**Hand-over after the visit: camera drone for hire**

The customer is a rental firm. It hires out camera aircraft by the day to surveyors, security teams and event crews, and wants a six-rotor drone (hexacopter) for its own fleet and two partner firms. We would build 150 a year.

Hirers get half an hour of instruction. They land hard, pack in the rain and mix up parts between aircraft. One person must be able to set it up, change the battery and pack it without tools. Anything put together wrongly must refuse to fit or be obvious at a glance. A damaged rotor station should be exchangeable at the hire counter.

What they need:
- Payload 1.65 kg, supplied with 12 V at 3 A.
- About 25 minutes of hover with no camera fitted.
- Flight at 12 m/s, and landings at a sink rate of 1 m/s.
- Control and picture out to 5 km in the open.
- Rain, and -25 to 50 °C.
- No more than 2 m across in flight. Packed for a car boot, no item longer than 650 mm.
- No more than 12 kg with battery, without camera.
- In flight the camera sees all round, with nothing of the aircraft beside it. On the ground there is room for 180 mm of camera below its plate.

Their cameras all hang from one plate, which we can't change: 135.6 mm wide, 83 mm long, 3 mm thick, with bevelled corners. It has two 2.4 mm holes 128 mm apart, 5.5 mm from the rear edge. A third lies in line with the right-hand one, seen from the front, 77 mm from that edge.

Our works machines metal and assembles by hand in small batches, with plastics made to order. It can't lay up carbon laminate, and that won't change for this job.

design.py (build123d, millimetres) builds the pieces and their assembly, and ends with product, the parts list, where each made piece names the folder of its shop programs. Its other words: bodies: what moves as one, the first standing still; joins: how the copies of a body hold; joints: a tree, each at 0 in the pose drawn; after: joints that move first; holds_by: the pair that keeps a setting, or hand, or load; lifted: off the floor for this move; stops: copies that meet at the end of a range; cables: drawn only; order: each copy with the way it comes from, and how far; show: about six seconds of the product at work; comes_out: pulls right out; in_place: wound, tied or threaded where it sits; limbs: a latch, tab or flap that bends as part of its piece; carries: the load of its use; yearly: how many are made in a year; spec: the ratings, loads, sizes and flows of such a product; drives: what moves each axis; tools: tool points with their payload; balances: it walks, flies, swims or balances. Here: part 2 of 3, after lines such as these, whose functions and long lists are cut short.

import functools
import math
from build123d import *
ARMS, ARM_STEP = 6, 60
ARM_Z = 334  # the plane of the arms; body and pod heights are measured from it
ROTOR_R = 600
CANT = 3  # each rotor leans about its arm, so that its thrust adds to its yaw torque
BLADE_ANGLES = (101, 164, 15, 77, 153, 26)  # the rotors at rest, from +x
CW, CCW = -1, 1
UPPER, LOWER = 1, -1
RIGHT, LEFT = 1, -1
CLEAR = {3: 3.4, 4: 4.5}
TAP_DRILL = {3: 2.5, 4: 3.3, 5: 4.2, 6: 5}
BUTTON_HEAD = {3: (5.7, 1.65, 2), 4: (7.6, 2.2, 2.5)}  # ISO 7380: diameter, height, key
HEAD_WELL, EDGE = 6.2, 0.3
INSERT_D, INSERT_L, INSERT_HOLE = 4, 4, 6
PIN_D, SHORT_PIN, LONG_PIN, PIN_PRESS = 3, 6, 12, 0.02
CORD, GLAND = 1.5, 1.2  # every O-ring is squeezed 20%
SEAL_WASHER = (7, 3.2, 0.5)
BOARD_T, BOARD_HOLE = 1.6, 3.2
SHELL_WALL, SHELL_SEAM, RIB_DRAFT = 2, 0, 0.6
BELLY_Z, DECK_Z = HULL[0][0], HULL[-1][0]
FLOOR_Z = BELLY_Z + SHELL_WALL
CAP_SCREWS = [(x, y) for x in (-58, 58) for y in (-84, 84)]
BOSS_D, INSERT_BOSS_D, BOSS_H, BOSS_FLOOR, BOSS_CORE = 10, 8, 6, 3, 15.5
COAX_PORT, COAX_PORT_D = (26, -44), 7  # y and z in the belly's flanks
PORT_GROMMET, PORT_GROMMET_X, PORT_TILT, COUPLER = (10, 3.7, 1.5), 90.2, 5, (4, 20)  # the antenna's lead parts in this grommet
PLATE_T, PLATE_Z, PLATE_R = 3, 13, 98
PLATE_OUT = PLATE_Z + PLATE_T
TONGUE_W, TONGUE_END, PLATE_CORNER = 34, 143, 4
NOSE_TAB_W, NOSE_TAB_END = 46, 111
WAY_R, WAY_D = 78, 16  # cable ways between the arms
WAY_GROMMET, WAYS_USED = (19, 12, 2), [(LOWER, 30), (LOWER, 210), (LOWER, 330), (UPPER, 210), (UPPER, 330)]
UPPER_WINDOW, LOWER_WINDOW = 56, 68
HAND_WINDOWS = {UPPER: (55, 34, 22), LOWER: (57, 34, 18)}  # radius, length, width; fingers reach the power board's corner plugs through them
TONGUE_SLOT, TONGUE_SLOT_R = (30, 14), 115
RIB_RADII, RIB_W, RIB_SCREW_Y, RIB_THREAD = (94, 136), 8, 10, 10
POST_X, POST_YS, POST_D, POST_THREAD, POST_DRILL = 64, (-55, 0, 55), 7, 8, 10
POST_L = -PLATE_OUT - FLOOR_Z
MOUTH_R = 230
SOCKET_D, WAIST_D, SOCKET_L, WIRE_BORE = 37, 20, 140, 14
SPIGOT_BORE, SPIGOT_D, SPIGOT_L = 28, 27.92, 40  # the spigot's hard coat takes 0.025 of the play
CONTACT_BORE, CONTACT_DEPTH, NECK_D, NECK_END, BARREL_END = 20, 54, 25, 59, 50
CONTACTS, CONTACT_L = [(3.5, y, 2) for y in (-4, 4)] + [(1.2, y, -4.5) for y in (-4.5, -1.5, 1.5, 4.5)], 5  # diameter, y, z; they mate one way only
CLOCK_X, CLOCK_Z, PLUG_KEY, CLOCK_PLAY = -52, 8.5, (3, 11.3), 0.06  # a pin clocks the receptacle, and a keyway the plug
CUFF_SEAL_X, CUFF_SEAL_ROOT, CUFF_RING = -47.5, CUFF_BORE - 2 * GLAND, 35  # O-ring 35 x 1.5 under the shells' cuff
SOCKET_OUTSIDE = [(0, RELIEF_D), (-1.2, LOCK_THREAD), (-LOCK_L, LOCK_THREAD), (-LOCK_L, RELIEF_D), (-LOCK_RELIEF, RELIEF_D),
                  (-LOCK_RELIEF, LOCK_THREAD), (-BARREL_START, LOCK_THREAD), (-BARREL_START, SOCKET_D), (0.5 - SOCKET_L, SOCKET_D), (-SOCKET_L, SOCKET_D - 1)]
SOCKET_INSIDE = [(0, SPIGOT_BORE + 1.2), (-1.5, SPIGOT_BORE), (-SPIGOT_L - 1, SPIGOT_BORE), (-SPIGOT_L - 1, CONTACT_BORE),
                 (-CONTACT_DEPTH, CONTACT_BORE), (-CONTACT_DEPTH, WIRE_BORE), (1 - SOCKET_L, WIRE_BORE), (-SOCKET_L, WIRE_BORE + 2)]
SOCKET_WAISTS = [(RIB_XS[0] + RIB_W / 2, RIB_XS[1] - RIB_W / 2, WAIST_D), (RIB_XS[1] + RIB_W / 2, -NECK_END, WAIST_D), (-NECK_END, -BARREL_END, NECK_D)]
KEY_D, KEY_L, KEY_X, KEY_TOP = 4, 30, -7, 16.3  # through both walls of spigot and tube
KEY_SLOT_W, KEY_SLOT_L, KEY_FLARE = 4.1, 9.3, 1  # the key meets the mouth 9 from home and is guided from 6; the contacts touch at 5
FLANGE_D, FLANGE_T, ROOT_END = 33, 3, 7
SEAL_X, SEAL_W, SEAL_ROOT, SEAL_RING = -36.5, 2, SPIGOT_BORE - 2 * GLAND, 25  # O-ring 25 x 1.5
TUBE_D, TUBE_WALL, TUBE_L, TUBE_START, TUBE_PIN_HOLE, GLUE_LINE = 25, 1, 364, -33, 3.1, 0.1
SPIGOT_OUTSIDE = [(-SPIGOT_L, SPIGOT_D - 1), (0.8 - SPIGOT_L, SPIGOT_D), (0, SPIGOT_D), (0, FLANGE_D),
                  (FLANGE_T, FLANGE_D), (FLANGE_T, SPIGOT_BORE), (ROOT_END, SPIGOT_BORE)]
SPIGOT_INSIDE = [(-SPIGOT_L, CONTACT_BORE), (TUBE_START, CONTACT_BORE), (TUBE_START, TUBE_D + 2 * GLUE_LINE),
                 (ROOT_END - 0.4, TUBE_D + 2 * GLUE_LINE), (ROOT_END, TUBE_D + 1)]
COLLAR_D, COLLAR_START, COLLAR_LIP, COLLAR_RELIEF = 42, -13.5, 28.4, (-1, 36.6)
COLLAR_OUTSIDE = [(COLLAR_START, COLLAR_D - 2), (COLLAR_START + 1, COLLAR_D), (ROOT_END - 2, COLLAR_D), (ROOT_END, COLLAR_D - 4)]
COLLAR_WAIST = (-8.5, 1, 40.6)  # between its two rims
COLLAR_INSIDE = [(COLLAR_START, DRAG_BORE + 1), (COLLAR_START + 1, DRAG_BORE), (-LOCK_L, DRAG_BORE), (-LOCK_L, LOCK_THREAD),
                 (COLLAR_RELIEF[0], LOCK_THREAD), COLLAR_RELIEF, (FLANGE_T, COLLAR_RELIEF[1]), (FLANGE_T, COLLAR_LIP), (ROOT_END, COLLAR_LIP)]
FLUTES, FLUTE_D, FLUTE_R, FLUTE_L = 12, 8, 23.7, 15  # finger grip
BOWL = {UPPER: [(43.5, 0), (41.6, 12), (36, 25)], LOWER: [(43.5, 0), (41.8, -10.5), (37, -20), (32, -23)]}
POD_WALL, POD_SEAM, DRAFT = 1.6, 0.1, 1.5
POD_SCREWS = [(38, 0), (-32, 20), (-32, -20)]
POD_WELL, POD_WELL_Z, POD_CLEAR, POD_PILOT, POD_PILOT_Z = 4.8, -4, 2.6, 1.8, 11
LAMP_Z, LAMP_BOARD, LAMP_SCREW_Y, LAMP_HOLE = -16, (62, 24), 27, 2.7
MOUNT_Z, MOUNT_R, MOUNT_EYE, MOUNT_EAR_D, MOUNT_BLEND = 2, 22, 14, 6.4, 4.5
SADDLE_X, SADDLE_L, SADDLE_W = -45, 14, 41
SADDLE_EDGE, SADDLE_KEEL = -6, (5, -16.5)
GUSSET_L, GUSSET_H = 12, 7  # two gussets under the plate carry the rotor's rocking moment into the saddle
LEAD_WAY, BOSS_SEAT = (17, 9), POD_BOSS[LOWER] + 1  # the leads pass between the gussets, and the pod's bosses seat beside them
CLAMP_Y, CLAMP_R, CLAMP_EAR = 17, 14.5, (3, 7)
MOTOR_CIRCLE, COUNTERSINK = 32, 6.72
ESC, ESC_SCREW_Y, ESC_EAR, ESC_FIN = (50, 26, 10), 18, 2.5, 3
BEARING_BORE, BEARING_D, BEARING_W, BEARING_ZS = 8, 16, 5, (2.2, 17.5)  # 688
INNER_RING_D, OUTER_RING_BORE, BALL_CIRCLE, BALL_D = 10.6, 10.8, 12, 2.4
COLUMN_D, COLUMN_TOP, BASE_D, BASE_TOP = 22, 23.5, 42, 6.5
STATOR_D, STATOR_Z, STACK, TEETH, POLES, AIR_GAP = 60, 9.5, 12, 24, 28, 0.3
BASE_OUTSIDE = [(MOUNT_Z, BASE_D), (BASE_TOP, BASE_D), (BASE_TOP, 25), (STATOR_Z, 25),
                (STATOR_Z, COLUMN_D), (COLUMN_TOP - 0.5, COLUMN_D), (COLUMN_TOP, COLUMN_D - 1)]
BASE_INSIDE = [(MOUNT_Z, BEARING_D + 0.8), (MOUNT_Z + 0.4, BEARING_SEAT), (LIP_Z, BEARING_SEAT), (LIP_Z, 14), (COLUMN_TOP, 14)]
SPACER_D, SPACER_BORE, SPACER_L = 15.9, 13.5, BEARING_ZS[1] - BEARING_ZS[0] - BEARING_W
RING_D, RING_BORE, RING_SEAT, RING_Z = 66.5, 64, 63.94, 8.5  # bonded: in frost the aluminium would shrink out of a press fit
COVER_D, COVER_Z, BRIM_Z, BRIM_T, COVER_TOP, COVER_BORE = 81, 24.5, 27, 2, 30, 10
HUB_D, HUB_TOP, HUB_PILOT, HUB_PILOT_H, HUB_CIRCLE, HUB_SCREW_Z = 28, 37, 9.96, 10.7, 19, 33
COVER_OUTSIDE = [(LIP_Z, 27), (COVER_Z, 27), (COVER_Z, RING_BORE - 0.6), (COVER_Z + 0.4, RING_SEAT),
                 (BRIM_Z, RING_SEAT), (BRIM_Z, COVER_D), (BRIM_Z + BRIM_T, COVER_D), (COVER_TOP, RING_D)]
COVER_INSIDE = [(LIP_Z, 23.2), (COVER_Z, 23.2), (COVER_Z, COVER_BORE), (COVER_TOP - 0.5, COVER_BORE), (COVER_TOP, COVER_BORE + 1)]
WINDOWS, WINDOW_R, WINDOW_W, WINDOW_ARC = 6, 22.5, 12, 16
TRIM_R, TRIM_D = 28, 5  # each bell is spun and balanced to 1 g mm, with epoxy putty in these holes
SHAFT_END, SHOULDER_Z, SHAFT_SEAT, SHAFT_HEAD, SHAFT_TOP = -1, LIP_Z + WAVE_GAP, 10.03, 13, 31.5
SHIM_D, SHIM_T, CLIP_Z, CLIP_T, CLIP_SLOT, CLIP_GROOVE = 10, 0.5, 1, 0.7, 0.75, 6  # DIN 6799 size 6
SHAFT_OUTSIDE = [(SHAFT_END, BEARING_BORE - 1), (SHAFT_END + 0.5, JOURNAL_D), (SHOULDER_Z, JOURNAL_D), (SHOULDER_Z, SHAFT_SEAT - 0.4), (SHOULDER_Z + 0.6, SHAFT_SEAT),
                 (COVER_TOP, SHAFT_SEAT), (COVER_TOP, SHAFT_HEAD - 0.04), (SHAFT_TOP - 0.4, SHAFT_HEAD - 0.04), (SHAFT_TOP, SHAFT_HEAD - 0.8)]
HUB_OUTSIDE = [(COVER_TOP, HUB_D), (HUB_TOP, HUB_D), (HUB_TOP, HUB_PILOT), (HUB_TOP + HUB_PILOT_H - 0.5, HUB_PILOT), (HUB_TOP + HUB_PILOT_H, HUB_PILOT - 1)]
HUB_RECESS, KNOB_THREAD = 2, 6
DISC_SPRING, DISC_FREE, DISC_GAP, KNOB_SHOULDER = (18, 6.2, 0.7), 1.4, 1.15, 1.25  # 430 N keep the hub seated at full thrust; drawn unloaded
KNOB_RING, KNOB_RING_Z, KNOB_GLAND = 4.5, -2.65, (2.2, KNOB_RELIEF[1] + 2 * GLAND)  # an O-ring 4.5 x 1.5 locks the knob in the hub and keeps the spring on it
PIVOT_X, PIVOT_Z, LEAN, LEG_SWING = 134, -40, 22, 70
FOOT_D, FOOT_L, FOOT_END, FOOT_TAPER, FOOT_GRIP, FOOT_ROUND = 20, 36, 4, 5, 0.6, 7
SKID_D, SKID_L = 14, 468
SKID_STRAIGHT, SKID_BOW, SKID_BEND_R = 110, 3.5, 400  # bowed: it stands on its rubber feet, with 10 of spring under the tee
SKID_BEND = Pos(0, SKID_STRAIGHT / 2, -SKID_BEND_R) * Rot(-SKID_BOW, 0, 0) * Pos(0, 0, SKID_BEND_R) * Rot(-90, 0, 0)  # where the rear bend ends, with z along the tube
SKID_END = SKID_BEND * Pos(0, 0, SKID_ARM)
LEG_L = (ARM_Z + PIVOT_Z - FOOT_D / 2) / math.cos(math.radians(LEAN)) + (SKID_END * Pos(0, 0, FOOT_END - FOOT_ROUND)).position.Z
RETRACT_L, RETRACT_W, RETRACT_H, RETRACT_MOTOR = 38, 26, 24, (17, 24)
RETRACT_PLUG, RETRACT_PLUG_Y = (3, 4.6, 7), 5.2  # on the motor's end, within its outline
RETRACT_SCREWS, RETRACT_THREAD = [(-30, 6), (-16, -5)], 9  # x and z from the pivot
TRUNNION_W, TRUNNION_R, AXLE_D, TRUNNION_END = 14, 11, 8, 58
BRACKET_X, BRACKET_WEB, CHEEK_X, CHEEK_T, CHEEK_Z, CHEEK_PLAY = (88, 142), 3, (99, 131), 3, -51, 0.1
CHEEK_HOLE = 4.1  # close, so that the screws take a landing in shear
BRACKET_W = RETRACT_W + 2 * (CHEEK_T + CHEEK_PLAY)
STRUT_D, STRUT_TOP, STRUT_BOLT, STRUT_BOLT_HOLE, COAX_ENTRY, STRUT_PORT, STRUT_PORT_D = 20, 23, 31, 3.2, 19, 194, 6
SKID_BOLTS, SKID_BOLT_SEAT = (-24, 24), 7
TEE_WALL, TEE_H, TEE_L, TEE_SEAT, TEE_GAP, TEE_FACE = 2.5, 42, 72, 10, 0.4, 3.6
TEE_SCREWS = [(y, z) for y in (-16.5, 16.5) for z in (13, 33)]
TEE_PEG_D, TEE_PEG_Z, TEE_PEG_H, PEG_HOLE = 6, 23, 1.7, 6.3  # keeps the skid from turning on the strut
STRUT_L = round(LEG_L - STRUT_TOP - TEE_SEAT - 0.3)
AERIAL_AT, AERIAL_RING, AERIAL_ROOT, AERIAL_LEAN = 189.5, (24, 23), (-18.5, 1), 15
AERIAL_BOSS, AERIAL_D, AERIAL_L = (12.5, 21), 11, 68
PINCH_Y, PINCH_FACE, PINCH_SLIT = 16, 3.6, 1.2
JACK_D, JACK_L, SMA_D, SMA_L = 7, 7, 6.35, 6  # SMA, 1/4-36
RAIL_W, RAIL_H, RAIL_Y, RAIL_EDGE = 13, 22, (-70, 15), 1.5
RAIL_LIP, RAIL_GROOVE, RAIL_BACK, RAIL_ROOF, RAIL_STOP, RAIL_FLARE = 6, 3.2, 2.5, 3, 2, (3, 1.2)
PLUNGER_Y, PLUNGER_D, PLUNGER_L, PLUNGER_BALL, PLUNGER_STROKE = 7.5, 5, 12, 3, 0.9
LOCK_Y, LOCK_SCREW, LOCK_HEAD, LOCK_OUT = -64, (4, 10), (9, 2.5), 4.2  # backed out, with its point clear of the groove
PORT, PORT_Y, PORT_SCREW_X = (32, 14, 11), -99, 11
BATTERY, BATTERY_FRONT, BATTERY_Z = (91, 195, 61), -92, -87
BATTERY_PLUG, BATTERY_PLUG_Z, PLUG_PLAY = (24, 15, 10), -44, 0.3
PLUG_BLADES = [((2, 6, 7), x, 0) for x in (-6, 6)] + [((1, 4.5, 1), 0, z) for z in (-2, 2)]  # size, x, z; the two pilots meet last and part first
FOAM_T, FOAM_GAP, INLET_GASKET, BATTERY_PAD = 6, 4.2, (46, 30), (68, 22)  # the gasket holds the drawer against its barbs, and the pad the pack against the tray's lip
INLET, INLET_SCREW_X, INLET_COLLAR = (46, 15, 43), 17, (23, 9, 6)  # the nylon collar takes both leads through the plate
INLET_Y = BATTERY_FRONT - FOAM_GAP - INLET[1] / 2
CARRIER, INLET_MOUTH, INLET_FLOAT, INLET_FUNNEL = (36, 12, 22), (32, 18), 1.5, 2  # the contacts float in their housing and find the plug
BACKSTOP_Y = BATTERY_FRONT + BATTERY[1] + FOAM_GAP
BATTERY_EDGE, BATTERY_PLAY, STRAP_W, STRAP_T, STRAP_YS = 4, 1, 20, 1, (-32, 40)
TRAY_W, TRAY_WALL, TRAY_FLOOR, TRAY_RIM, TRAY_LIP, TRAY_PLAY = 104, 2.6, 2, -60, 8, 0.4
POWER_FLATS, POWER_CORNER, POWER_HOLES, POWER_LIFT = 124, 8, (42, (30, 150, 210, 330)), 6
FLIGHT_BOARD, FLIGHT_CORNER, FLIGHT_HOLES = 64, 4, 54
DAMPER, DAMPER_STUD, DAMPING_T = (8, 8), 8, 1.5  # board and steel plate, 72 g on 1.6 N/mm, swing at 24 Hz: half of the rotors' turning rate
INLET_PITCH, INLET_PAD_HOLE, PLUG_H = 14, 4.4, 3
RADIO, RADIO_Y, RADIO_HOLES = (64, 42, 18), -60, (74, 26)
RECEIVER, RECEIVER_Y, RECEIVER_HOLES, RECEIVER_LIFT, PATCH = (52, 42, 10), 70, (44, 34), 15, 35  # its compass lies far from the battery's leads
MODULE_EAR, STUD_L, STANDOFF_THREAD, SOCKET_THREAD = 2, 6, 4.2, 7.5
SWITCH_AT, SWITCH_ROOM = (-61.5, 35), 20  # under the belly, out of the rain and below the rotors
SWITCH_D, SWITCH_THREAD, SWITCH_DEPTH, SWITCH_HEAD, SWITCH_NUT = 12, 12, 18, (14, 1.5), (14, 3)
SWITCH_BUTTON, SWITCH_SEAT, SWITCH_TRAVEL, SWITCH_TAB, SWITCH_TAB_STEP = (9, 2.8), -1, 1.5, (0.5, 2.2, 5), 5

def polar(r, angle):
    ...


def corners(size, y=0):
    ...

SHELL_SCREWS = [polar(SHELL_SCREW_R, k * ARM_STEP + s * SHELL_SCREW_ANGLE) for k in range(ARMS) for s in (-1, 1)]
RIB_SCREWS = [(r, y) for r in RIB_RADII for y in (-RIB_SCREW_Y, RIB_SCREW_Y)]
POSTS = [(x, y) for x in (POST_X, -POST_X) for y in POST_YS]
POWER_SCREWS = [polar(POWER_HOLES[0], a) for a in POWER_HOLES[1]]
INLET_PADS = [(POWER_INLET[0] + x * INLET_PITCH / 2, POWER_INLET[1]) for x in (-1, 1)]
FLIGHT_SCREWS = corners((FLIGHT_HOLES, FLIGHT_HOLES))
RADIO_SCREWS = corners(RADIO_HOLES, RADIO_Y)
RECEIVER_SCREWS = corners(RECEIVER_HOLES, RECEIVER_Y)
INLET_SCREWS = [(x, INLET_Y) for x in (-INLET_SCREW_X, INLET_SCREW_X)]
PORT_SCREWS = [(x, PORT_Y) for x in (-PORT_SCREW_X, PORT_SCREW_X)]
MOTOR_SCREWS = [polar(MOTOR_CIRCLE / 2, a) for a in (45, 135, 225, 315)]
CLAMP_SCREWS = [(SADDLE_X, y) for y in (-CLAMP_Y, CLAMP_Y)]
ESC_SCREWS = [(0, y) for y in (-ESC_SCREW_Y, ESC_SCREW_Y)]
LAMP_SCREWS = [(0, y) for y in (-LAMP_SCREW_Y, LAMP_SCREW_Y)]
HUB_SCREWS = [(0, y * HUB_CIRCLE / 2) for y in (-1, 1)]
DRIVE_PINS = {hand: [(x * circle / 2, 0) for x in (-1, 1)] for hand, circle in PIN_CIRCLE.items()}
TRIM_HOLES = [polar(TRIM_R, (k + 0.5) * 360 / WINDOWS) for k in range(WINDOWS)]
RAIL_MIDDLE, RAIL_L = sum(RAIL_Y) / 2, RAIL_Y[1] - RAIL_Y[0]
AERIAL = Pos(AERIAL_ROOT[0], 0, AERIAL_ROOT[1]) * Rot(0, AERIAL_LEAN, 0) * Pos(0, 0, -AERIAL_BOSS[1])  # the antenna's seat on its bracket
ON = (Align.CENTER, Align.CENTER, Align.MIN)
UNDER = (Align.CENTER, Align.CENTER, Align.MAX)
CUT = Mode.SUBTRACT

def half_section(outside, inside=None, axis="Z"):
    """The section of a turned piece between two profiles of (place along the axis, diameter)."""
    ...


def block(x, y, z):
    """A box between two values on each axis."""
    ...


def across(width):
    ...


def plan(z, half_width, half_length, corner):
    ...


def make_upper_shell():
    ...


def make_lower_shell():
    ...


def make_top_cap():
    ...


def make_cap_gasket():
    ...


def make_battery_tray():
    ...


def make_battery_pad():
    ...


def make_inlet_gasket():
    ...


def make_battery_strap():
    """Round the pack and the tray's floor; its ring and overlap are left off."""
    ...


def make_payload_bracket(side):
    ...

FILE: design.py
# Frame
def frame_plate_outline(side):
    window_r, *window = HAND_WINDOWS[side]
    with BuildSketch() as outline:
        Circle(PLATE_R)
        with PolarLocations(TONGUE_END / 2, ARMS):
            Rectangle(TONGUE_END, TONGUE_W)
        if side == LOWER:
            Rectangle(NOSE_TAB_W, NOSE_TAB_END, align=(Align.CENTER, Align.MAX))
            with Locations((0, INLET_Y + INLET_COLLAR[1] / 2 + 0.3)):  # open, so that the socket goes in soldered to its board
                Rectangle(INLET_COLLAR[0] + 0.6, NOSE_TAB_W, align=(Align.CENTER, Align.MAX), mode=CUT)
        fillet(outline.vertices(), PLATE_CORNER)
        Circle((UPPER_WINDOW if side == UPPER else LOWER_WINDOW) / 2, mode=CUT)
        with PolarLocations(WAY_R, ARMS, ARM_STEP / 2):
            Circle(WAY_D / 2, mode=CUT)
        with PolarLocations(window_r, ARMS, ARM_STEP / 2):
            SlotOverall(*window, rotation=90, mode=CUT)
        with PolarLocations(TONGUE_SLOT_R, ARMS):
            SlotOverall(*TONGUE_SLOT, mode=CUT)
        with PolarLocations(0, ARMS):
            with Locations(*RIB_SCREWS):
                Circle(CLEAR[4] / 2, mode=CUT)
        if side == LOWER:
            with Locations(*POSTS, *INLET_SCREWS):
                Circle(CLEAR[3] / 2, mode=CUT)
    return outline.sketch


def make_upper_plate():
    with BuildPart() as plate:
        extrude(frame_plate_outline(UPPER), PLATE_T)
        with Locations(*FLIGHT_SCREWS, *RADIO_SCREWS, *RECEIVER_SCREWS):
            Hole(3 / 2)
    return plate.part


def make_lower_plate():
    with BuildPart() as plate:
        extrude(frame_plate_outline(LOWER), PLATE_T)
        with Locations(*POWER_SCREWS):
            Hole(3 / 2)
    return plate.part


def make_belly_post():
    with BuildPart() as post:
        Cylinder(POST_D / 2, POST_L, align=ON)
        chamfer(post.edges().filter_by(GeomType.CIRCLE), EDGE)
        with Locations((0, 0, 0), (0, 0, POST_L)):
            Cylinder(3 / 2, 2 * POST_THREAD, mode=CUT)
            Cylinder(TAP_DRILL[3] / 2, 2 * POST_DRILL, mode=CUT)
    return post.part


# Arms
def key_slot():
    half, mouth = KEY_SLOT_W / 2, KEY_SLOT_W / 2 + 3 * KEY_FLARE
    with BuildSketch() as slot:
        SlotOverall(2 * KEY_SLOT_L, KEY_SLOT_W)
        Polygon((-KEY_FLARE, -half), (2 * KEY_FLARE, -mouth), (KEY_SLOT_L + 1, -mouth), (KEY_SLOT_L + 1, mouth), (2 * KEY_FLARE, mouth), (-KEY_FLARE, half), align=None)
    return slot.sketch


def make_arm_socket():
    with BuildPart() as socket:
        revolve(half_section(SOCKET_OUTSIDE, SOCKET_INSIDE, "X"), Axis.X)
        for start, end, d in [*SOCKET_WAISTS, (CUFF_SEAL_X - SEAL_W / 2, CUFF_SEAL_X + SEAL_W / 2, CUFF_SEAL_ROOT)]:
            revolve(half_section([(start, SOCKET_D), (end, SOCKET_D)], [(start, d), (end, d)], "X"), Axis.X, mode=CUT)
        for side in (UPPER, LOWER):  # flats for the plates
            add(block((-SOCKET_L, -NECK_END), across(SOCKET_D), (side * PLATE_Z, side * SOCKET_D)), mode=CUT)
        with Locations(*[(r - MOUTH_R, y) for r, y in RIB_SCREWS]):
            Hole(TAP_DRILL[4] / 2)
            with Locations((0, 0, PLATE_Z), (0, 0, -PLATE_Z)):
                Cylinder(4 / 2, 2 * RIB_THREAD, mode=CUT)
        extrude(key_slot(), SOCKET_D, mode=CUT)
        with Locations((CLOCK_X, 0)):
            Cylinder((PIN_D - PIN_PRESS) / 2, SOCKET_D, align=ON, mode=CUT)
    return socket.part


def make_arm_spigot():
    groove = (SEAL_X - SEAL_W / 2, SEAL_X + SEAL_W / 2)
    with BuildPart() as spigot:
        revolve(half_section(SPIGOT_OUTSIDE, SPIGOT_INSIDE, "X"), Axis.X)
        revolve(half_section([(x, FLANGE_D) for x in groove], [(x, SEAL_ROOT) for x in groove], "X"), Axis.X, mode=CUT)
        with Locations((KEY_X, 0)):
            Hole((KEY_D - PIN_PRESS) / 2)
        add(block((-SPIGOT_L, TUBE_START), (0, PLUG_KEY[1]), across(PLUG_KEY[0])), mode=CUT)
    return spigot.part


def make_locking_collar():
    *band, waist = COLLAR_WAIST
    with BuildPart() as collar:
        revolve(half_section(COLLAR_OUTSIDE, COLLAR_INSIDE, "X"), Axis.X)
        revolve(half_section([(x, COLLAR_D) for x in band], [(x, waist) for x in band], "X"), Axis.X, mode=CUT)
        with BuildSketch(Plane.YZ.offset(ROOT_END)):
            with PolarLocations(FLUTE_R, FLUTES, 180 / FLUTES):
                Circle(FLUTE_D / 2)
        extrude(amount=-FLUTE_L, mode=CUT)
    return collar.part


def tube_pins(hand):
    """The key pin, and the pin that sets the rotor's cant: each one's hole and its depth, place along the tube and angle round it."""
    return [(KEY_SLOT_W, TUBE_D, KEY_X - TUBE_START, 0),
            (TUBE_PIN_HOLE, 2 * TUBE_WALL, ROTOR_R + SADDLE_X - MOUTH_R - TUBE_START, hand * CANT + (180 if hand == CW else 0))]


def make_arm_tube(hand):
    with BuildPart() as tube:
        with BuildSketch(Plane.YZ):
            Circle(TUBE_D / 2)
            Circle(TUBE_D / 2 - TUBE_WALL, mode=CUT)
        extrude(amount=TUBE_L)
        for hole, depth, x, angle in tube_pins(hand):
            with Locations(Rot(angle, 0, 0) * Pos(x, 0, TUBE_D / 2)):
                Hole(hole / 2, depth)
    return tube.part


def make_arm_receptacle():
    face = -SPIGOT_L - 1
    with BuildPart() as receptacle:
        revolve(half_section([(-CONTACT_DEPTH, CONTACT_BORE - 0.1), (face, CONTACT_BORE - 0.1)], axis="X"), Axis.X)
        add(block((-CONTACT_DEPTH, CLOCK_X + PIN_D), across(PIN_D + CLOCK_PLAY), (CLOCK_Z - EDGE, CONTACT_BORE)), mode=CUT)
        for d, y, z in CONTACTS:
            with Locations(Pos(face, y, z) * Rot(0, 90, 0)):
                CounterSinkHole(d / 2 + 0.02, d / 2 + 0.5, CONTACT_L + 1, 90)
    return receptacle.part


def make_arm_plug():
    face, tip = -SPIGOT_L - 0.5, -SPIGOT_L - 1 - CONTACT_L
    with BuildPart() as plug:
        revolve(half_section([(face, CONTACT_BORE - 0.1), (TUBE_START, CONTACT_BORE - 0.1)], axis="X"), Axis.X)
        add(block((face, TUBE_START), (0, PLUG_KEY[1] - EDGE), across(PLUG_KEY[0] - CLOCK_PLAY)))
        with BuildSketch(Plane.YZ.offset(tip)):
            for d, y, z in CONTACTS:
                with Locations((y, z)):
                    Circle(d / 2)
        extrude(amount=face - tip)
        chamfer(plug.edges().group_by(Axis.X)[0], EDGE)
    return plug.part


def mount_outline():
    saddle_end = SADDLE_X - SADDLE_L / 2
    with BuildSketch() as outline:
        Circle(MOUNT_R)
        Rectangle(-saddle_end, SADDLE_W, align=(Align.MAX, Align.CENTER))
        SlotCenterPoint((0, 0), POD_SCREWS[0], MOUNT_EAR_D)
        with Locations(*POD_SCREWS[1:]):
            Circle(MOUNT_EAR_D / 2)
        fillet([v for v in outline.vertices() if saddle_end < v.X < MOUNT_R and round(abs(v.Y), 3) in (SADDLE_W / 2, MOUNT_EAR_D / 2)], MOUNT_BLEND)
    return outline.sketch


def lead_way():
    with BuildSketch(Plane.YZ.offset(SADDLE_X + SADDLE_L / 2)) as opening:
        with Locations((0, -MOUNT_Z - LEAD_WAY[1] / 2)):
            SlotOverall(*LEAD_WAY)
    return opening.sketch


def make_motor_mount():
    (keel, depth), root, rim = SADDLE_KEEL, SADDLE_X + SADDLE_L / 2, BOWL[LOWER][0][0]
    flank = keel + (SADDLE_W / 2 - keel) * depth / (depth - SADDLE_EDGE)
    with BuildPart() as mount:
        extrude(mount_outline(), MOUNT_Z)
        extrude(mount_outline(), depth)
        with BuildSketch(Plane.YZ):  # the saddle's flanks
            Polygon((-flank, MOUNT_Z), (-flank, 0), (-keel, depth), (keel, depth), (flank, 0), (flank, MOUNT_Z), align=None)
        extrude(amount=SADDLE_L - root, both=True, mode=Mode.INTERSECT)
        with BuildSketch(Plane.XZ):  # the plate's underside and the gussets' slope
            Polygon((root, depth), (rim, depth), (rim, -MOUNT_Z), (root + GUSSET_L, -MOUNT_Z), (root, -MOUNT_Z - GUSSET_H), align=None)
        extrude(amount=SADDLE_W, both=True, mode=CUT)
        extrude(lead_way(), GUSSET_L, mode=CUT)
        with Locations(*[(x, y, -MOUNT_Z) for x, y in POD_SCREWS[1:]]):
            Cylinder(BOSS_SEAT / 2, GUSSET_H, align=UNDER, mode=CUT)
        with BuildSketch(Plane.YZ.offset(SADDLE_X)):
            SlotCenterPoint((0, MOUNT_Z), (0, 0), TUBE_D)
        extrude(amount=SADDLE_L / 2, both=True, mode=CUT)
        Hole(MOUNT_EYE / 2)
        with Locations(*POD_SCREWS):
            Hole(POD_CLEAR / 2)
        with Locations(*CLAMP_SCREWS, *ESC_SCREWS):
            Hole(3 / 2)
        with Locations((SADDLE_X, 0)):
            Hole((PIN_D - PIN_PRESS) / 2)
        with Locations(*[Pos(x, y, -MOUNT_Z) * Rot(180, 0, 0) for x, y in MOTOR_SCREWS]):
            CounterSinkHole(CLEAR[3] / 2, COUNTERSINK / 2, counter_sink_angle=90)
    return mount.part


def clamp_cap_outline():
    with BuildSketch() as outline:
        Circle(CLAMP_R)
        Rectangle(SADDLE_W, 2 * CLAMP_EAR[1])
        fillet([v for v in outline.vertices() if abs(v.X) < CLAMP_R], 3.5)
        Circle(TUBE_D / 2, mode=CUT)
        split(bisect_by=Plane.ZX.offset(CLAMP_EAR[0]))
    return outline.sketch


def make_clamp_cap():
    with BuildPart() as cap:
        extrude(Plane.YZ * clamp_cap_outline(), SADDLE_L / 2, both=True)
        with Locations(*[(0, y, CLAMP_EAR[1]) for _, y in CLAMP_SCREWS]):
            Hole(CLEAR[3] / 2)
            Cylinder(HEAD_WELL / 2, CLAMP_R, align=ON, mode=CUT)
    return cap.part


def make_speed_controller():
    with BuildPart() as controller:
        with BuildSketch():
            RectangleRounded(*ESC[:2], 3)
        extrude(amount=-ESC[2])
        with Locations((0, 0, -ESC[2])):
            with GridLocations(4, 0, 11, 1):
                Box(2.6, ESC[1], 2 * ESC_FIN, mode=CUT)  # cooling fins
        with BuildSketch():
            SlotCenterToCenter(2 * ESC_SCREW_Y, 8, rotation=90)
        extrude(amount=-ESC_EAR)
        with Locations(*ESC_SCREWS):
            Hole(CLEAR[3] / 2)
    return controller.part


# Motors
def make_motor_base():
    with BuildPart() as base:
        revolve(half_section(BASE_OUTSIDE, BASE_INSIDE), Axis.Z)
        with Locations(*MOTOR_SCREWS):
            Hole(3 / 2)
    return base.part


def make_ring(d, bore, height):
    with BuildPart() as ring:
        Cylinder(d / 2, height, align=ON)
        Hole(bore / 2)
    return ring.part


def make_bearing_spacer():
    return make_ring(SPACER_D, SPACER_BORE, SPACER_L)


def make_rotor_ring():
    return make_ring(RING_D, RING_BORE, BRIM_Z - RING_Z)


def make_bearing_outer_ring():
    """With its balls and shields, which lie just under the faces."""
    inside = [(0, 13.6), (0.3, 13.6), (0.3, OUTER_RING_BORE), (BEARING_W - 0.3, OUTER_RING_BORE), (BEARING_W - 0.3, 13.6), (BEARING_W, 13.6)]
    with BuildPart() as ring:
        revolve(half_section([(0, BEARING_D - 0.6), (0.3, BEARING_D), (BEARING_W - 0.3, BEARING_D), (BEARING_W, BEARING_D - 0.6)], inside), Axis.Z)
        with Locations((0, 0, BEARING_W / 2)):
            Torus(BALL_CIRCLE / 2, BALL_D / 2)  # the balls as one ring
    return ring.part


def make_bearing_inner_ring():
    with BuildPart() as ring:
        add(make_ring(INNER_RING_D, BEARING_BORE, BEARING_W))
        with Locations((0, 0, BEARING_W / 2)):
            Torus(BALL_CIRCLE / 2, BALL_D / 2 + 0.03, mode=CUT)
    return ring.part


def make_stator():
    with BuildPart() as stator:
        with BuildSketch():
            Circle(STATOR_D / 2)
            Circle(STATOR_D / 2 - 1.2, mode=CUT)
            with PolarLocations(STATOR_D / 2, TEETH, 180 / TEETH):
                Rectangle(4, 1.8, mode=CUT)  # slot mouths between the tooth tips
            with PolarLocations(22, TEETH):
                Rectangle(14.5, 2.2)
            Circle(16)
            Circle(COLUMN_D / 2 + 0.02, mode=CUT)
        extrude(amount=STACK)
        with Locations((0, 0, STACK / 2)):
            with PolarLocations(23.6, TEETH):
                Box(9.6, 4.6, STACK + 4)  # coils; air passes between the tooth roots
    return stator.part

def make_magnet_ring():
    # single magnets are drawn as one ring
    with BuildPart() as magnets:
        with BuildSketch():
            Circle(RING_BORE / 2 - 0.05)
            Circle(STATOR_D / 2 + AIR_GAP, mode=CUT)
            with PolarLocations(STATOR_D / 2, POLES):
                Rectangle(2.6, 1, mode=CUT)
        extrude(amount=STACK)
    return magnets.part


def cover_window():
    with BuildSketch() as window:
        with BuildLine(mode=Mode.PRIVATE):
            middle = CenterArc((0, 0), WINDOW_R, -WINDOW_ARC / 2, WINDOW_ARC)
        SlotArc(middle, WINDOW_W)
    return window.sketch


def make_rotor_cover():
    window = cover_window()
    with BuildPart() as cover:
        revolve(half_section(COVER_OUTSIDE, COVER_INSIDE), Axis.Z)
        with BuildSketch():
            with PolarLocations(0, WINDOWS):
                add(window)
        extrude(amount=COVER_TOP, mode=CUT)
        with Locations(*HUB_SCREWS):
            Hole(3 / 2)
        with Locations(*TRIM_HOLES):
            Hole(TRIM_D / 2)
    return cover.part


def make_motor_shaft():
    groove = (CLIP_Z, CLIP_Z + CLIP_SLOT)
    with BuildPart() as shaft:
        revolve(half_section(SHAFT_OUTSIDE), Axis.Z)
        revolve(half_section([(z, SHAFT_HEAD) for z in groove], [(z, CLIP_GROOVE) for z in groove]), Axis.Z, mode=CUT)
    return shaft.part


def make_hub_adapter(hand):
    top, (depth, gland) = HUB_TOP + HUB_PILOT_H, KNOB_GLAND
    inside = [(COVER_TOP, SHAFT_HEAD), (COVER_TOP + HUB_RECESS, SHAFT_HEAD), (COVER_TOP + HUB_RECESS, KNOB_THREAD),
              (top - depth, KNOB_THREAD), (top - depth, gland), (top - EDGE, gland), (top, gland + 2 * EDGE)]
    with BuildPart() as hub:
        revolve(half_section(HUB_OUTSIDE, inside), Axis.Z)
        with Locations(*[(x, y, HUB_TOP) for x, y in HUB_SCREWS]):
            CounterBoreHole(CLEAR[3] / 2, HEAD_WELL / 2, HUB_TOP - HUB_SCREW_Z)
        with Locations(*[(x, y, HUB_TOP) for x, y in DRIVE_PINS[hand]]):
            Hole((PIN_D - PIN_PRESS) / 2)
    return hub.part


# Legs
def make_leg_bracket():
    with BuildPart() as bracket:
        add(block(BRACKET_X, across(BRACKET_W), (-PLATE_OUT - BRACKET_WEB, -PLATE_OUT)))
        fillet(bracket.edges().filter_by(Axis.Z), PLATE_CORNER)
        for y in across(BRACKET_W - CHEEK_T):
            add(block(CHEEK_X, (y - CHEEK_T / 2, y + CHEEK_T / 2), (CHEEK_Z, -PLATE_OUT)))
        with Locations(*RIB_SCREWS):
            Hole(CLEAR[4] / 2)
        with BuildSketch(Plane.XZ):
            with Locations(*[(PIVOT_X + x, PIVOT_Z + z) for x, z in RETRACT_SCREWS]):
                Circle(CHEEK_HOLE / 2)
        extrude(amount=BRACKET_W, both=True, mode=CUT)
    return bracket.part


def make_retract_case():
    with BuildPart() as case:
        with BuildSketch(Plane.XZ):
            Circle(RETRACT_H / 2)
            Rectangle(RETRACT_L, RETRACT_H, align=(Align.MAX, Align.CENTER))
            Circle(AXLE_D / 2 + 0.03, mode=CUT)
        extrude(amount=RETRACT_W / 2, both=True)
        add(block((-TRUNNION_R - 1, RETRACT_H), across(TRUNNION_W + 0.2), across(RETRACT_H)), mode=CUT)
        with BuildSketch(Plane.YZ.offset(-RETRACT_L)):
            Circle(RETRACT_MOTOR[0] / 2)
        extrude(amount=-RETRACT_MOTOR[1])
        with Locations((-RETRACT_L - RETRACT_MOTOR[1], RETRACT_PLUG_Y)):
            Box(*RETRACT_PLUG, align=(Align.MAX, Align.CENTER, Align.CENTER))
        with Locations(*[(x, y, z) for x, z in RETRACT_SCREWS for y in across(RETRACT_W)]):
            Cylinder(4 / 2, 2 * RETRACT_THREAD, rotation=(90, 0, 0), mode=CUT)
    return case.part


def make_retract_trunnion():
    plug, collar = STRUT_D - 2 * TUBE_WALL - 0.1, RETRACT_H / 2 + 2
    with BuildPart() as trunnion:
        with BuildSketch(Plane.XZ):
            Circle(TRUNNION_R)
            Rectangle(TRUNNION_W, collar, align=(Align.CENTER, Align.MAX))
        extrude(amount=TRUNNION_W / 2, both=True)
        Cylinder(AXLE_D / 2, RETRACT_W, rotation=(90, 0, 0))
        revolve(half_section([(-collar, STRUT_D), (-STRUT_TOP, STRUT_D), (-STRUT_TOP, plug), (1 - TRUNNION_END, plug), (-TRUNNION_END, plug - 2)]), Axis.Z)
        with Locations((0, 0, -collar - 2)):
            Cylinder(6.5, TRUNNION_END, align=UNDER, mode=CUT)
        with Locations((0, 0, -COAX_ENTRY)):
            Cylinder(2.5, 2 * STRUT_D, rotation=(90, 0, 0), mode=CUT)
        with Locations((0, 0, -STRUT_BOLT)):
            Cylinder(STRUT_BOLT_HOLE / 2, 2 * STRUT_D, rotation=(90, 0, 0), mode=CUT)
    return trunnion.part


def make_leg_strut():
    with BuildPart() as strut:
        with BuildSketch(Plane.XY.offset(-STRUT_TOP)):
            Circle(STRUT_D / 2)
            Circle(STRUT_D / 2 - TUBE_WALL, mode=CUT)
        extrude(amount=-STRUT_L)
        with Locations((0, 0, -STRUT_BOLT)):
            Cylinder(STRUT_BOLT_HOLE / 2, 2 * STRUT_D, rotation=(90, 0, 0), mode=CUT)
        with Locations((0, 0, TEE_PEG_Z - LEG_L)):
            Cylinder(PEG_HOLE / 2, 2 * STRUT_D, rotation=(0, 90, 0), mode=CUT)
        with Locations((-STRUT_D / 2, 0, -STRUT_PORT)):
            Cylinder(STRUT_PORT_D / 2, STRUT_D / 2, rotation=(0, 90, 0), mode=CUT)
    return strut.part


def make_skid():
    bend, end = SKID_BEND.position, SKID_END.position
    with BuildPart() as skid:
        with BuildLine():
            straight = Line((0, 0, 0), (0, SKID_STRAIGHT / 2, 0))
            TangentArc(straight @ 1, bend, tangent=(0, 1, 0))
            Line(bend, end)
        with BuildSketch(Plane.XZ):
            Circle(SKID_D / 2)
            Circle(SKID_D / 2 - TUBE_WALL, mode=CUT)
        sweep()
        mirror(about=Plane.XZ)
        with Locations(*[(0, y) for y in SKID_BOLTS]):
            Cylinder(STRUT_BOLT_HOLE / 2, 2 * SKID_D, rotation=(0, 90, 0), mode=CUT)
    return skid.part


def tee_tubes(wall, past):
    """The strut's and the skid's sleeve; with no wall, their bores, less the peg."""
    with BuildPart() as tubes:
        Cylinder(SKID_D / 2 + wall, TEE_L + 2 * past, rotation=(90, 0, 180))
        revolve(half_section([(0, SKID_D - 2 + 2 * wall), (TEE_SEAT, STRUT_D + 2 * wall), (TEE_H + past, STRUT_D + 2 * wall)]).rotate(Axis.Z, 180), Axis.Z)
        with BuildSketch(Plane.YZ.offset(-1)):
            Rectangle(TEE_L + 2 * past, 2 * (TEE_H + past))
        extrude(amount=STRUT_D, taper=2 * DRAFT, mode=Mode.INTERSECT)
        if not wall:
            with Locations((STRUT_D / 2, 0, TEE_PEG_Z)):
                Cylinder(TEE_PEG_D / 2, 2 * TEE_PEG_H, rotation=(0, 90, 0), mode=CUT)
    return tubes.part


def make_tee_half():
    ear, top = TEE_SCREWS[-1][0] + 5, TEE_SCREWS[-1][1] + 5
    with BuildPart() as tee:
        add(tee_tubes(TEE_WALL, 0))
        with BuildSketch(Plane.YZ) as gusset:
            Polygon((3 - TEE_L / 2, 4), (TEE_L / 2 - 3, 4), (ear, top - 14), (ear, top), (-ear, top), (-ear, top - 14), align=None)
            fillet([v for v in gusset.vertices() if v.Y > TEE_SEAT], 4)
        extrude(amount=TEE_FACE, taper=2 * DRAFT)
        with Locations(*[(0, y) for y in SKID_BOLTS]):
            Cone(SKID_BOLT_SEAT / 2 + 1, SKID_BOLT_SEAT / 2, STRUT_D / 2, rotation=(0, 90, 0), align=ON)
        add(tee_tubes(0, 3), mode=CUT)
        split(bisect_by=Plane.YZ.offset(TEE_GAP))
        with Locations(*[(0, y, z) for y, z in TEE_SCREWS], *[(0, y) for y in SKID_BOLTS]):
            Cylinder(CLEAR[3] / 2, 2 * STRUT_D, rotation=(0, 90, 0), mode=CUT)
    return tee.part


def make_skid_cap():
    """The skid's end lies at z = 0."""
    mouth = FOOT_END - FOOT_L
    with BuildPart() as cap:
        revolve(half_section([(mouth, FOOT_D - 3), (mouth + FOOT_TAPER, FOOT_D), (FOOT_END, FOOT_D)]), Axis.Z)
        fillet(cap.edges().sort_by(Axis.Z)[-1], FOOT_ROUND)
        Cylinder((SKID_D - FOOT_GRIP) / 2, FOOT_L, align=UNDER, mode=CUT)
    return cap.part


def make_antenna_bracket():
    (d, height), (boss_d, boss_l) = AERIAL_RING, AERIAL_BOSS
    seat = AERIAL.position
    with BuildPart() as bracket:
        Cylinder(d / 2, height, align=UNDER)
        with BuildSketch(Plane.XZ):
            Polygon((0, 0), (AERIAL_ROOT[0], 0), (seat.X, seat.Z), (-d / 2, 1 - height), (0, 1 - height), align=None)
        extrude(amount=4.5, both=True)
        with BuildSketch(Plane.YZ):
            with Locations((PINCH_Y / 2, -height / 2)):
                SlotCenterToCenter(PINCH_Y, 10)
        extrude(amount=PINCH_FACE, both=True)
        with Locations(AERIAL):
            Cylinder(boss_d / 2, boss_l, align=ON)
            Cylinder(JACK_D / 2 + 0.1, 2 * JACK_L + 2, align=ON, mode=CUT)
        CounterSinkHole(STRUT_D / 2, STRUT_D / 2 + 0.6, counter_sink_angle=90)
        add(block(across(PINCH_SLIT), (0, d), (-height, 0)), mode=CUT)
        with Locations((0, PINCH_Y, -height / 2)):
            Cylinder(CLEAR[3] / 2, d, rotation=(0, 90, 0), mode=CUT)
        with Locations((-d / 2 - 2, 0, AERIAL_AT - STRUT_PORT - 1.5)):
            Cylinder(STRUT_PORT_D / 2, 13, rotation=(0, 72, 0), mode=CUT)  # the jack's lead is drawn up the open strut this way, with its 4 mm plug
    return bracket.part


def make_antenna_jack():
    with BuildPart() as jack:
        Cylinder(JACK_D / 2, JACK_L, align=ON)
        Cylinder(SMA_D / 2, SMA_L, align=UNDER)
    return jack.part


def make_antenna():
    with BuildPart() as antenna:
        Cylinder(AERIAL_D / 2, AERIAL_L, align=UNDER)
        fillet(antenna.edges().sort_by(Axis.Z)[0], 2)
        Cylinder(SMA_D / 2, SMA_L + 1, align=UNDER, mode=CUT)
    return antenna.part


# Boards and bought electrics
def make_power_board():
    with BuildPart() as board:
        with BuildSketch() as outline:
            RegularPolygon(POWER_FLATS / 2, ARMS, major_radius=False, rotation=ARM_STEP / 2)
            fillet(outline.vertices(), POWER_CORNER)
        extrude(amount=BOARD_T)
        with Locations(*POWER_SCREWS):
            Hole(BOARD_HOLE / 2)
        with Locations(*INLET_PADS):
            Hole(INLET_PAD_HOLE / 2)
    return board.part


def make_flight_board():
    with BuildPart() as board:
        extrude(plan(0, FLIGHT_BOARD / 2, FLIGHT_BOARD / 2, FLIGHT_CORNER), BOARD_T)
        with Locations(*FLIGHT_SCREWS):
            Hole(BOARD_HOLE / 2)
    return board.part


def make_damping_plate():
    with BuildPart() as plate:
        extrude(plan(0, FLIGHT_BOARD / 2, FLIGHT_BOARD / 2, FLIGHT_CORNER), DAMPING_T)
        with Locations(*FLIGHT_SCREWS):
            Hole(CLEAR[3] / 2)
    return plate.part


def make_lamp_board():
    with BuildPart() as board:
        with BuildSketch():
            SlotOverall(*LAMP_BOARD, rotation=90)
        extrude(amount=BOARD_T)
        with Locations(*LAMP_SCREWS):
            Hole(LAMP_HOLE / 2)
    return board.part


def keyed_plug(play):
    """Two bevelled corners let it in one way round only."""
    with BuildPart() as plug:
        Box(*(v + 2 * play for v in BATTERY_PLUG), align=(Align.CENTER, Align.MAX, Align.CENTER))
        chamfer(plug.edges().filter_by(Axis.Y).group_by(Axis.X)[0], 3)
        chamfer(plug.faces().sort_by(Axis.Y)[0].edges(), 1.2)
    return plug.part


def plug_blades():
    """The socket's contacts, as they stand in the plug."""
    with BuildPart() as blades:
        for size, x, z in PLUG_BLADES:
            with Locations((x, -BATTERY_PLUG[1] - 2 * PLUG_PLAY, z)):
                Box(*size, align=(Align.CENTER, Align.MIN, Align.CENTER))
    return blades.part


def make_battery():
    """The origin is the middle of the lower front edge."""
    with BuildPart() as pack:
        Box(*BATTERY, align=(Align.CENTER, Align.MIN, Align.MIN))
        fillet(pack.edges(), BATTERY_EDGE)
        with Locations((0, 0, BATTERY_PLUG_Z - BATTERY_Z)):
            add(keyed_plug(0))
            add(plug_blades(), mode=CUT)
    return pack.part


def make_battery_socket():
    with BuildPart() as socket:
        extrude(plan(0, INLET[0] / 2, INLET[1] / 2, 2), -INLET[2])
        with BuildSketch():
            SlotOverall(*INLET_COLLAR[:2])
        extrude(amount=INLET_COLLAR[2])
        with Locations((0, 0, BATTERY_PLUG_Z + PLATE_OUT)):
            Box(CARRIER[0] + 2 * INLET_FLOAT, CARRIER[1], CARRIER[2] + 2 * INLET_FLOAT, mode=CUT)
            Box(INLET_MOUTH[0], INLET[1], INLET_MOUTH[1], align=(Align.CENTER, Align.MIN, Align.CENTER), mode=CUT)
        with GridLocations(2 * INLET_SCREW_X, 0, 2, 1):
            Hole(3 / 2, SOCKET_THREAD)
    return socket.part


def make_contact_carrier():
    width, _, height = BATTERY_PLUG
    with BuildPart() as carrier:
        Box(*CARRIER)
        with BuildSketch(Plane.XZ.offset(-CARRIER[1] / 2)):
            Rectangle(width + 2 * INLET_FUNNEL + 1, height + 2 * INLET_FUNNEL + 1)
        extrude(amount=INLET_FUNNEL + 0.4, taper=45, mode=CUT)
        with Locations((0, BATTERY_FRONT - INLET_Y)):
            add(keyed_plug(PLUG_PLAY), mode=CUT)
            add(plug_blades())
    return carrier.part


def make_switch_body():
    with BuildPart() as body:
        Cylinder(SWITCH_HEAD[0] / 2, SWITCH_HEAD[1], align=ON)
        chamfer(body.edges().sort_by(Axis.Z)[-1], 0.8)
        Cylinder(SWITCH_D / 2, SWITCH_THREAD, align=UNDER)
        Cylinder(SWITCH_D / 2 - 1, SWITCH_DEPTH, align=UNDER)
        with Locations(*[(x, 0, -SWITCH_DEPTH) for x in across(SWITCH_TAB_STEP)]):
            Box(*SWITCH_TAB, align=UNDER)
        with Locations((0, 0, SWITCH_SEAT - SWITCH_TRAVEL - 0.1)):
            Cylinder(SWITCH_BUTTON[0] / 2 + 0.1, SWITCH_DEPTH, align=ON, mode=CUT)
    return body.part


def make_switch_button():
    with BuildPart() as button:
        with Locations((0, 0, SWITCH_SEAT)):
            Cylinder(SWITCH_BUTTON[0] / 2, SWITCH_BUTTON[1], align=ON)
        fillet(button.edges().sort_by(Axis.Z)[-1], 0.25)
    return button.part


def make_switch_nut():
    with BuildPart() as nut:
        with BuildSketch(Plane.XY.offset(-SHELL_WALL)):
            RegularPolygon(SWITCH_NUT[0] / 2, 6, major_radius=False)
            Circle(SWITCH_D / 2 + 0.04, mode=CUT)
        extrude(amount=-SWITCH_NUT[1])
    return nut.part


def make_payload_socket():
    with BuildPart() as socket:
        extrude(plan(0, PORT[0] / 2, PORT[1] / 2, 1.5), -PORT[2])
        extrude(plan(-PORT[2], PORT_SCREW_X - 3, 4, 2), 5, mode=CUT)
        with GridLocations(2 * PORT_SCREW_X, 0, 2, 1):
            Hole(3 / 2, SOCKET_THREAD)
    return socket.part


def make_radio():
    with BuildPart() as radio:
        extrude(plan(0, RADIO[0] / 2, RADIO[1] / 2, 3), RADIO[2])
        extrude(plan(0, RADIO_HOLES[0] / 2 + 4, RADIO_HOLES[1] / 2 + 4, 3), MODULE_EAR)
        with Locations((0, 0, RADIO[2])):
            with GridLocations(6, 0, 9, 1):
                Box(3.5, RADIO[1], 8, mode=CUT)  # cooling fins
        with Locations(*corners(RADIO_HOLES)):
            Hole(CLEAR[3] / 2)
    return radio.part


def make_satellite_receiver():
    with BuildPart() as receiver:
        extrude(plan(0, RECEIVER[0] / 2, RECEIVER[1] / 2, 4), MODULE_EAR)
        extrude(plan(0, PATCH / 2, PATCH / 2, 4), RECEIVER[2])  # patch antenna
        with Locations(*corners(RECEIVER_HOLES)):
            Hole(CLEAR[3] / 2)
    return receiver.part


# Standard parts
def make_button_screw(d, length):
    head, height, key = BUTTON_HEAD[d]
    with BuildPart() as screw:
        revolve(half_section([(-length, 0.77 * d), (0.12 * d - length, d), (0, d), (0, head),
                              (0.15 * height, head), (0.6 * height, 0.8 * head), (height, 0.45 * head)]), Axis.Z)
        with BuildSketch(Plane.XY.offset(height)):
            RegularPolygon(key / 2, 6, major_radius=False)
        extrude(amount=-0.6 * height, mode=CUT)
    return screw.part


def make_motor_screw():
    with BuildPart() as screw:
        revolve(half_section([(-8, 2.4), (-7.7, 3), ((3 - COUNTERSINK) / 2, 3), (0, COUNTERSINK)]), Axis.Z)
        with BuildSketch():
            RegularPolygon(1, 6, major_radius=False)
        extrude(amount=-1.3, mode=CUT)
    return screw.part


def make_tapping_screw(length):
    with BuildPart() as screw:
        revolve(half_section([(-length, 0.4), (1.8 - length, 2.2), (0, 2.2), (0, 4.2), (1.1, 4.2), (1.8, 2.8)]), Axis.Z)
        with BuildSketch(Plane.XY.offset(0.9)):
            Rectangle(2.2, 0.5)
            Rectangle(0.5, 2.2)
        extrude(amount=1, mode=CUT)
    return screw.part


def make_lock_screw():
    d, length = LOCK_SCREW
    with BuildPart() as screw:
        Cylinder(LOCK_HEAD[0] / 2, LOCK_HEAD[1], align=ON)
        chamfer(screw.edges().filter_by(GeomType.CIRCLE), EDGE)
        Cylinder(d / 2, length, align=UNDER)
        chamfer(screw.edges().sort_by(Axis.Z)[0], d / 2 - 0.5)
    return screw.part


def make_plunger_body():
    """Its nose lies on z = 0 and looks down."""
    with BuildPart() as body:
        Cylinder(PLUNGER_D / 2, PLUNGER_L, align=ON)
        chamfer(body.edges().filter_by(GeomType.CIRCLE), 0.4)
        Cylinder(PLUNGER_BALL / 2 - 0.04, 0.2, align=ON, mode=CUT)  # rolled in, to keep the ball
        with Locations((0, 0, 0.2)):
            Cylinder(PLUNGER_BALL / 2 + 0.05, 0.6 * PLUNGER_L, align=ON, mode=CUT)
        with Locations((0, 0, PLUNGER_L)):
            Box(PLUNGER_D, 0.8, 1.8, mode=CUT)
    return body.part


def make_plunger_ball():
    with BuildPart() as ball:
        Sphere(PLUNGER_BALL / 2)
    return ball.part


def make_disc_spring():
    d, bore, thickness = DISC_SPRING
    with BuildPart() as spring:
        revolve(half_section([(0, d), (thickness, d)], [(DISC_FREE - thickness, bore), (DISC_FREE, bore)]), Axis.Z)
    return spring.part


def make_lock_nut():
    with BuildPart() as nut:
        with BuildSketch():
            RegularPolygon(5.5 / 2, 6, major_radius=False)
        extrude(amount=2.4)
        Cone(2.7, 2.2, 4, align=ON)
        Hole(3 / 2)
    return nut.part


def make_insert():
    with BuildPart() as insert:
        Cylinder(INSERT_D / 2, INSERT_L, align=UNDER)
        Hole(3 / 2)
    return insert.part


def make_standoff(height):
    with BuildPart() as standoff:
        with BuildSketch():
            RegularPolygon(5.5 / 2, 6, major_radius=False)
        extrude(amount=height)
        Cylinder(3 / 2, STUD_L, align=UNDER)
        with Locations((0, 0, height)):
            Hole(3 / 2, STANDOFF_THREAD)
    return standoff.part


def make_damper():
    d, height = DAMPER
    with BuildPart() as damper:
        revolve(half_section([(-DAMPER_STUD, 3), (0, 3), (0, d), (1, d), (height / 2, d - 1.5),
                              (height - 1, d), (height, d), (height, 3), (height + DAMPER_STUD, 3)]), Axis.Z)
    return damper.part


def make_grommet(hole, panel, d, bore, lip):
    half = [(panel / 2, hole), (panel / 2, d), (panel / 2 + lip / 2, d), (panel / 2 + lip, d - lip)]
    with BuildPart() as grommet:
        revolve(half_section([(-z, size) for z, size in reversed(half)] + half), Axis.Z)
        Hole(bore / 2)
    return grommet.part


def make_dowel(d, length):
    with BuildPart() as pin:
        Cylinder(d / 2, length, align=ON)
        chamfer(pin.edges().filter_by(GeomType.CIRCLE), EDGE)
    return pin.part


def make_o_ring(bore):
    with BuildPart() as ring:
        Torus((bore + CORD) / 2, CORD / 2)
    return ring.part


def make_shaft_clip():
    with BuildPart() as clip:
        with BuildSketch():
            Circle(6)
            Circle(CLIP_GROOVE / 2, mode=CUT)
            Rectangle(7, 0.8 * CLIP_GROOVE, align=(Align.MIN, Align.CENTER), mode=CUT)
        extrude(amount=CLIP_T)
    return clip.part


# Places. Arm 1 points to +x and the others follow anticlockwise; leg 1 is at +x
HANDS = [CW, CCW] * (ARMS // 2)
BODY = Pos(0, 0, ARM_Z)
SPOKES = [BODY * Rot(0, 0, k * ARM_STEP) for k in range(ARMS)]
ROOTS = [spoke * Pos(MOUTH_R, 0) * Rot(0 if hand == CW else 180, 0, 0) for spoke, hand in zip(SPOKES, HANDS)]
PODS = [spoke * Pos(ROTOR_R, 0) * Rot(hand * CANT, 0, 0) for spoke, hand in zip(SPOKES, HANDS)]
ROTORS = [pod * Rot(0, 0, BLADE_ANGLES[k] - k * ARM_STEP) for k, pod in enumerate(PODS)]
SIDES = SPOKES[::3]
PIVOTS = [side * Pos(PIVOT_X, 0, PIVOT_Z) for side in SIDES]
LEGS = [pivot * Rot(0, -LEAN, 0) for pivot in PIVOTS]
TEES = [leg * Pos(0, 0, -LEG_L) for leg in LEGS]
AERIALS = [leg * Pos(0, 0, -AERIAL_AT) for leg in LEGS]
FEET = [tee * Rot(0, 0, a) * SKID_END for tee in TEES for a in (180, 0)]
FLANKS = [side * Pos(PORT_GROMMET_X, *COAX_PORT) * Rot(0, 90 + PORT_TILT, 0) for side in SIDES]
POWER_Z, DAMPING_Z, RECEIVER_Z = POWER_LIFT - PLATE_Z, PLATE_OUT + DAMPER[1], PLATE_OUT + RECEIVER_LIFT
FLIGHT_Z = DAMPING_Z + DAMPING_T + SEAL_WASHER[2]
OVER = Rot(180, 0, 0)
SWITCH = BODY * Pos(*SWITCH_AT, BELLY_Z) * OVER
PLUNGERS = [BODY * Pos(side * POST_X, PLUNGER_Y, BELLY_Z - RAIL_H + RAIL_LIP + RAIL_GROOVE) for side in (RIGHT, LEFT)]


def above(frames, points, z):
    """Places for parts that go in from above, at these points of each frame."""
    return [frame * Pos(x, y, z) for frame in frames for x, y in points]


def below(frames, points, z):
    return [place * OVER for place in above(frames, points, z)]


def copies(piece, places, z=0):
    return [place * Pos(0, 0, z) * piece for place in places]


if __name__ == "__main__":
    m3x5, m3x6, m3x8, m3x12, m3x25, m4x10 = (make_button_screw(*size) for size in ((3, 5), (3, 6), (3, 8), (3, 12), (3, 25), (4, 10)))
    nut = make_lock_nut()
    assembly = Compound(children=[
        BODY * Pos(0, 0, -PLATE_OUT) * make_lower_plate(),  # Lower plate-1
        BODY * Pos(0, 0, PLATE_Z) * make_upper_plate(),  # Upper plate-1
        *copies(make_arm_socket(), ROOTS),  # Arm socket
        *copies(make_arm_receptacle(), ROOTS),  # Arm receptacle
        *copies(make_dowel(PIN_D, SHORT_PIN), above(ROOTS, [(CLOCK_X, 0)], CLOCK_Z)),  # Receptacle pin
        *copies(make_o_ring(CUFF_RING), [root * Rot(0, 90, 0) for root in ROOTS], CUFF_SEAL_X),  # Cuff O-ring
        *copies(m4x10, above(SPOKES, RIB_SCREWS, PLATE_OUT) + below(SPOKES[1:3] + SPOKES[4:], RIB_SCREWS, -PLATE_OUT)),  # Frame screw
        *copies(make_belly_post(), above([BODY], POSTS, FLOOR_Z)),  # Belly post
        *copies(m3x8, above([BODY], POSTS, -PLATE_Z) + below([BODY], POSTS[2::3], BELLY_Z)),  # Post screw
        BODY * make_lower_shell(),  # Lower shell-1
        BODY * make_upper_shell(),  # Upper shell-1
        BODY * make_top_cap(),  # Top cap-1
        BODY * Pos(0, 0, DECK_Z) * make_cap_gasket(),  # Cap gasket-1
        *copies(make_insert(), below([BODY], SHELL_SCREWS, SHELL_SEAM) + above([BODY], CAP_SCREWS, DECK_Z)),  # Insert
        *copies(m3x8, below([BODY], SHELL_SCREWS, SHELL_SEAM - BOSS_FLOOR) + above([BODY], CAP_SCREWS, DECK_Z + BOSS_FLOOR + SEAL_WASHER[2])),  # Shell screw
        *copies(make_ring(*SEAL_WASHER), above([BODY], CAP_SCREWS, DECK_Z + BOSS_FLOOR)),  # Sealing washer
        BODY * Pos(POST_X, RAIL_MIDDLE, BELLY_Z) * make_payload_bracket(RIGHT),  # Payload bracket right-1
        BODY * Pos(-POST_X, RAIL_MIDDLE, BELLY_Z) * make_payload_bracket(LEFT),  # Payload bracket left-1
        *copies(make_plunger_body(), PLUNGERS),  # Plunger body
        *copies(make_plunger_ball(), PLUNGERS, PLUNGER_BALL / 2 - PLUNGER_STROKE),  # Plunger ball
        *copies(m3x12, below([BODY], POSTS[:2] + POSTS[3:5], BELLY_Z - RAIL_ROOF)),  # Payload bracket screw
        BODY * Pos(POST_X, LOCK_Y, BELLY_Z - RAIL_H - LOCK_OUT) * OVER * make_lock_screw(),  # Payload lock screw-1
        BODY * Pos(0, PORT_Y, BELLY_Z) * make_payload_socket(),  # Payload socket-1
        BODY * Pos(0, INLET_Y, -PLATE_OUT) * make_battery_socket(),  # Battery socket-1
        BODY * Pos(0, INLET_Y, BATTERY_PLUG_Z) * make_contact_carrier(),  # Contact carrier-1
        BODY * Pos(0, BATTERY_FRONT - FOAM_GAP, BATTERY_PLUG_Z) * Rot(-90, 0, 0) * make_inlet_gasket(),  # Inlet gasket-1
        SWITCH * make_switch_body(),  # Power switch-1
        SWITCH * make_switch_button(),  # Switch button-1
        SWITCH * make_switch_nut(),  # Switch nut-1
        *copies(m3x8, above([BODY], INLET_SCREWS, -PLATE_Z) + above([BODY], PORT_SCREWS, FLOOR_Z)),  # Socket screw
        BODY * make_battery_tray(),  # Battery tray-1
        BODY * Pos(0, BATTERY_FRONT, BATTERY_Z) * make_battery(),  # Battery-1
        BODY * Pos(0, BACKSTOP_Y, TRAY_RIM - BATTERY_PAD[1] / 2) * Rot(90, 0, 0) * make_battery_pad(),  # Battery pad-1
        *copies(make_battery_strap(), [BODY * Pos(0, y) for y in STRAP_YS]),  # Battery strap
        *copies(make_standoff(POWER_LIFT), above([BODY], POWER_SCREWS, -PLATE_Z)),  # Short standoff
        BODY * Pos(0, 0, POWER_Z) * make_power_board(),  # Power board-1
        *copies(make_damper(), above([BODY], FLIGHT_SCREWS, PLATE_OUT)),  # Damper
        BODY * Pos(0, 0, DAMPING_Z) * make_damping_plate(),  # Damping plate-1
        *copies(make_ring(*SEAL_WASHER), above([BODY], FLIGHT_SCREWS, DAMPING_Z + DAMPING_T)),  # Board washer
        BODY * Pos(0, 0, FLIGHT_Z) * make_flight_board(),  # Flight board-1
        *copies(make_standoff(RECEIVER_LIFT), above([BODY], RECEIVER_SCREWS, PLATE_OUT)),  # Long standoff
        BODY * Pos(0, RECEIVER_Y, RECEIVER_Z) * make_satellite_receiver(),  # Satellite receiver-1
        BODY * Pos(0, RADIO_Y, PLATE_OUT) * make_radio(),  # Radio-1
        *copies(nut, above([BODY], FLIGHT_SCREWS, FLIGHT_Z + BOARD_T)),  # Board nut
        *copies(m3x5, above([BODY], POWER_SCREWS, POWER_Z + BOARD_T)),  # Board screw

        *copies(m3x5, above([BODY], RECEIVER_SCREWS, RECEIVER_Z + MODULE_EAR) + above([BODY], RADIO_SCREWS, PLATE_OUT + MODULE_EAR)),  # Board screw
        *copies(make_grommet(WAY_D, PLATE_T, *WAY_GROMMET), [BODY * Pos(*polar(WAY_R, a), s * (PLATE_Z + PLATE_T / 2)) for s, a in WAYS_USED]),  # Plate grommet
        *copies(make_grommet(COAX_PORT_D, SHELL_WALL, *PORT_GROMMET), FLANKS),  # Shell grommet
        *copies(make_dowel(*COUPLER), FLANKS, -COUPLER[1] / 2),  # Antenna coupler
        *copies(make_arm_spigot(), ROOTS),  # Arm spigot
        *copies(make_arm_plug(), ROOTS),  # Arm plug
        *copies(make_o_ring(SEAL_RING), [root * Rot(0, 90, 0) for root in ROOTS], SEAL_X),  # O-ring
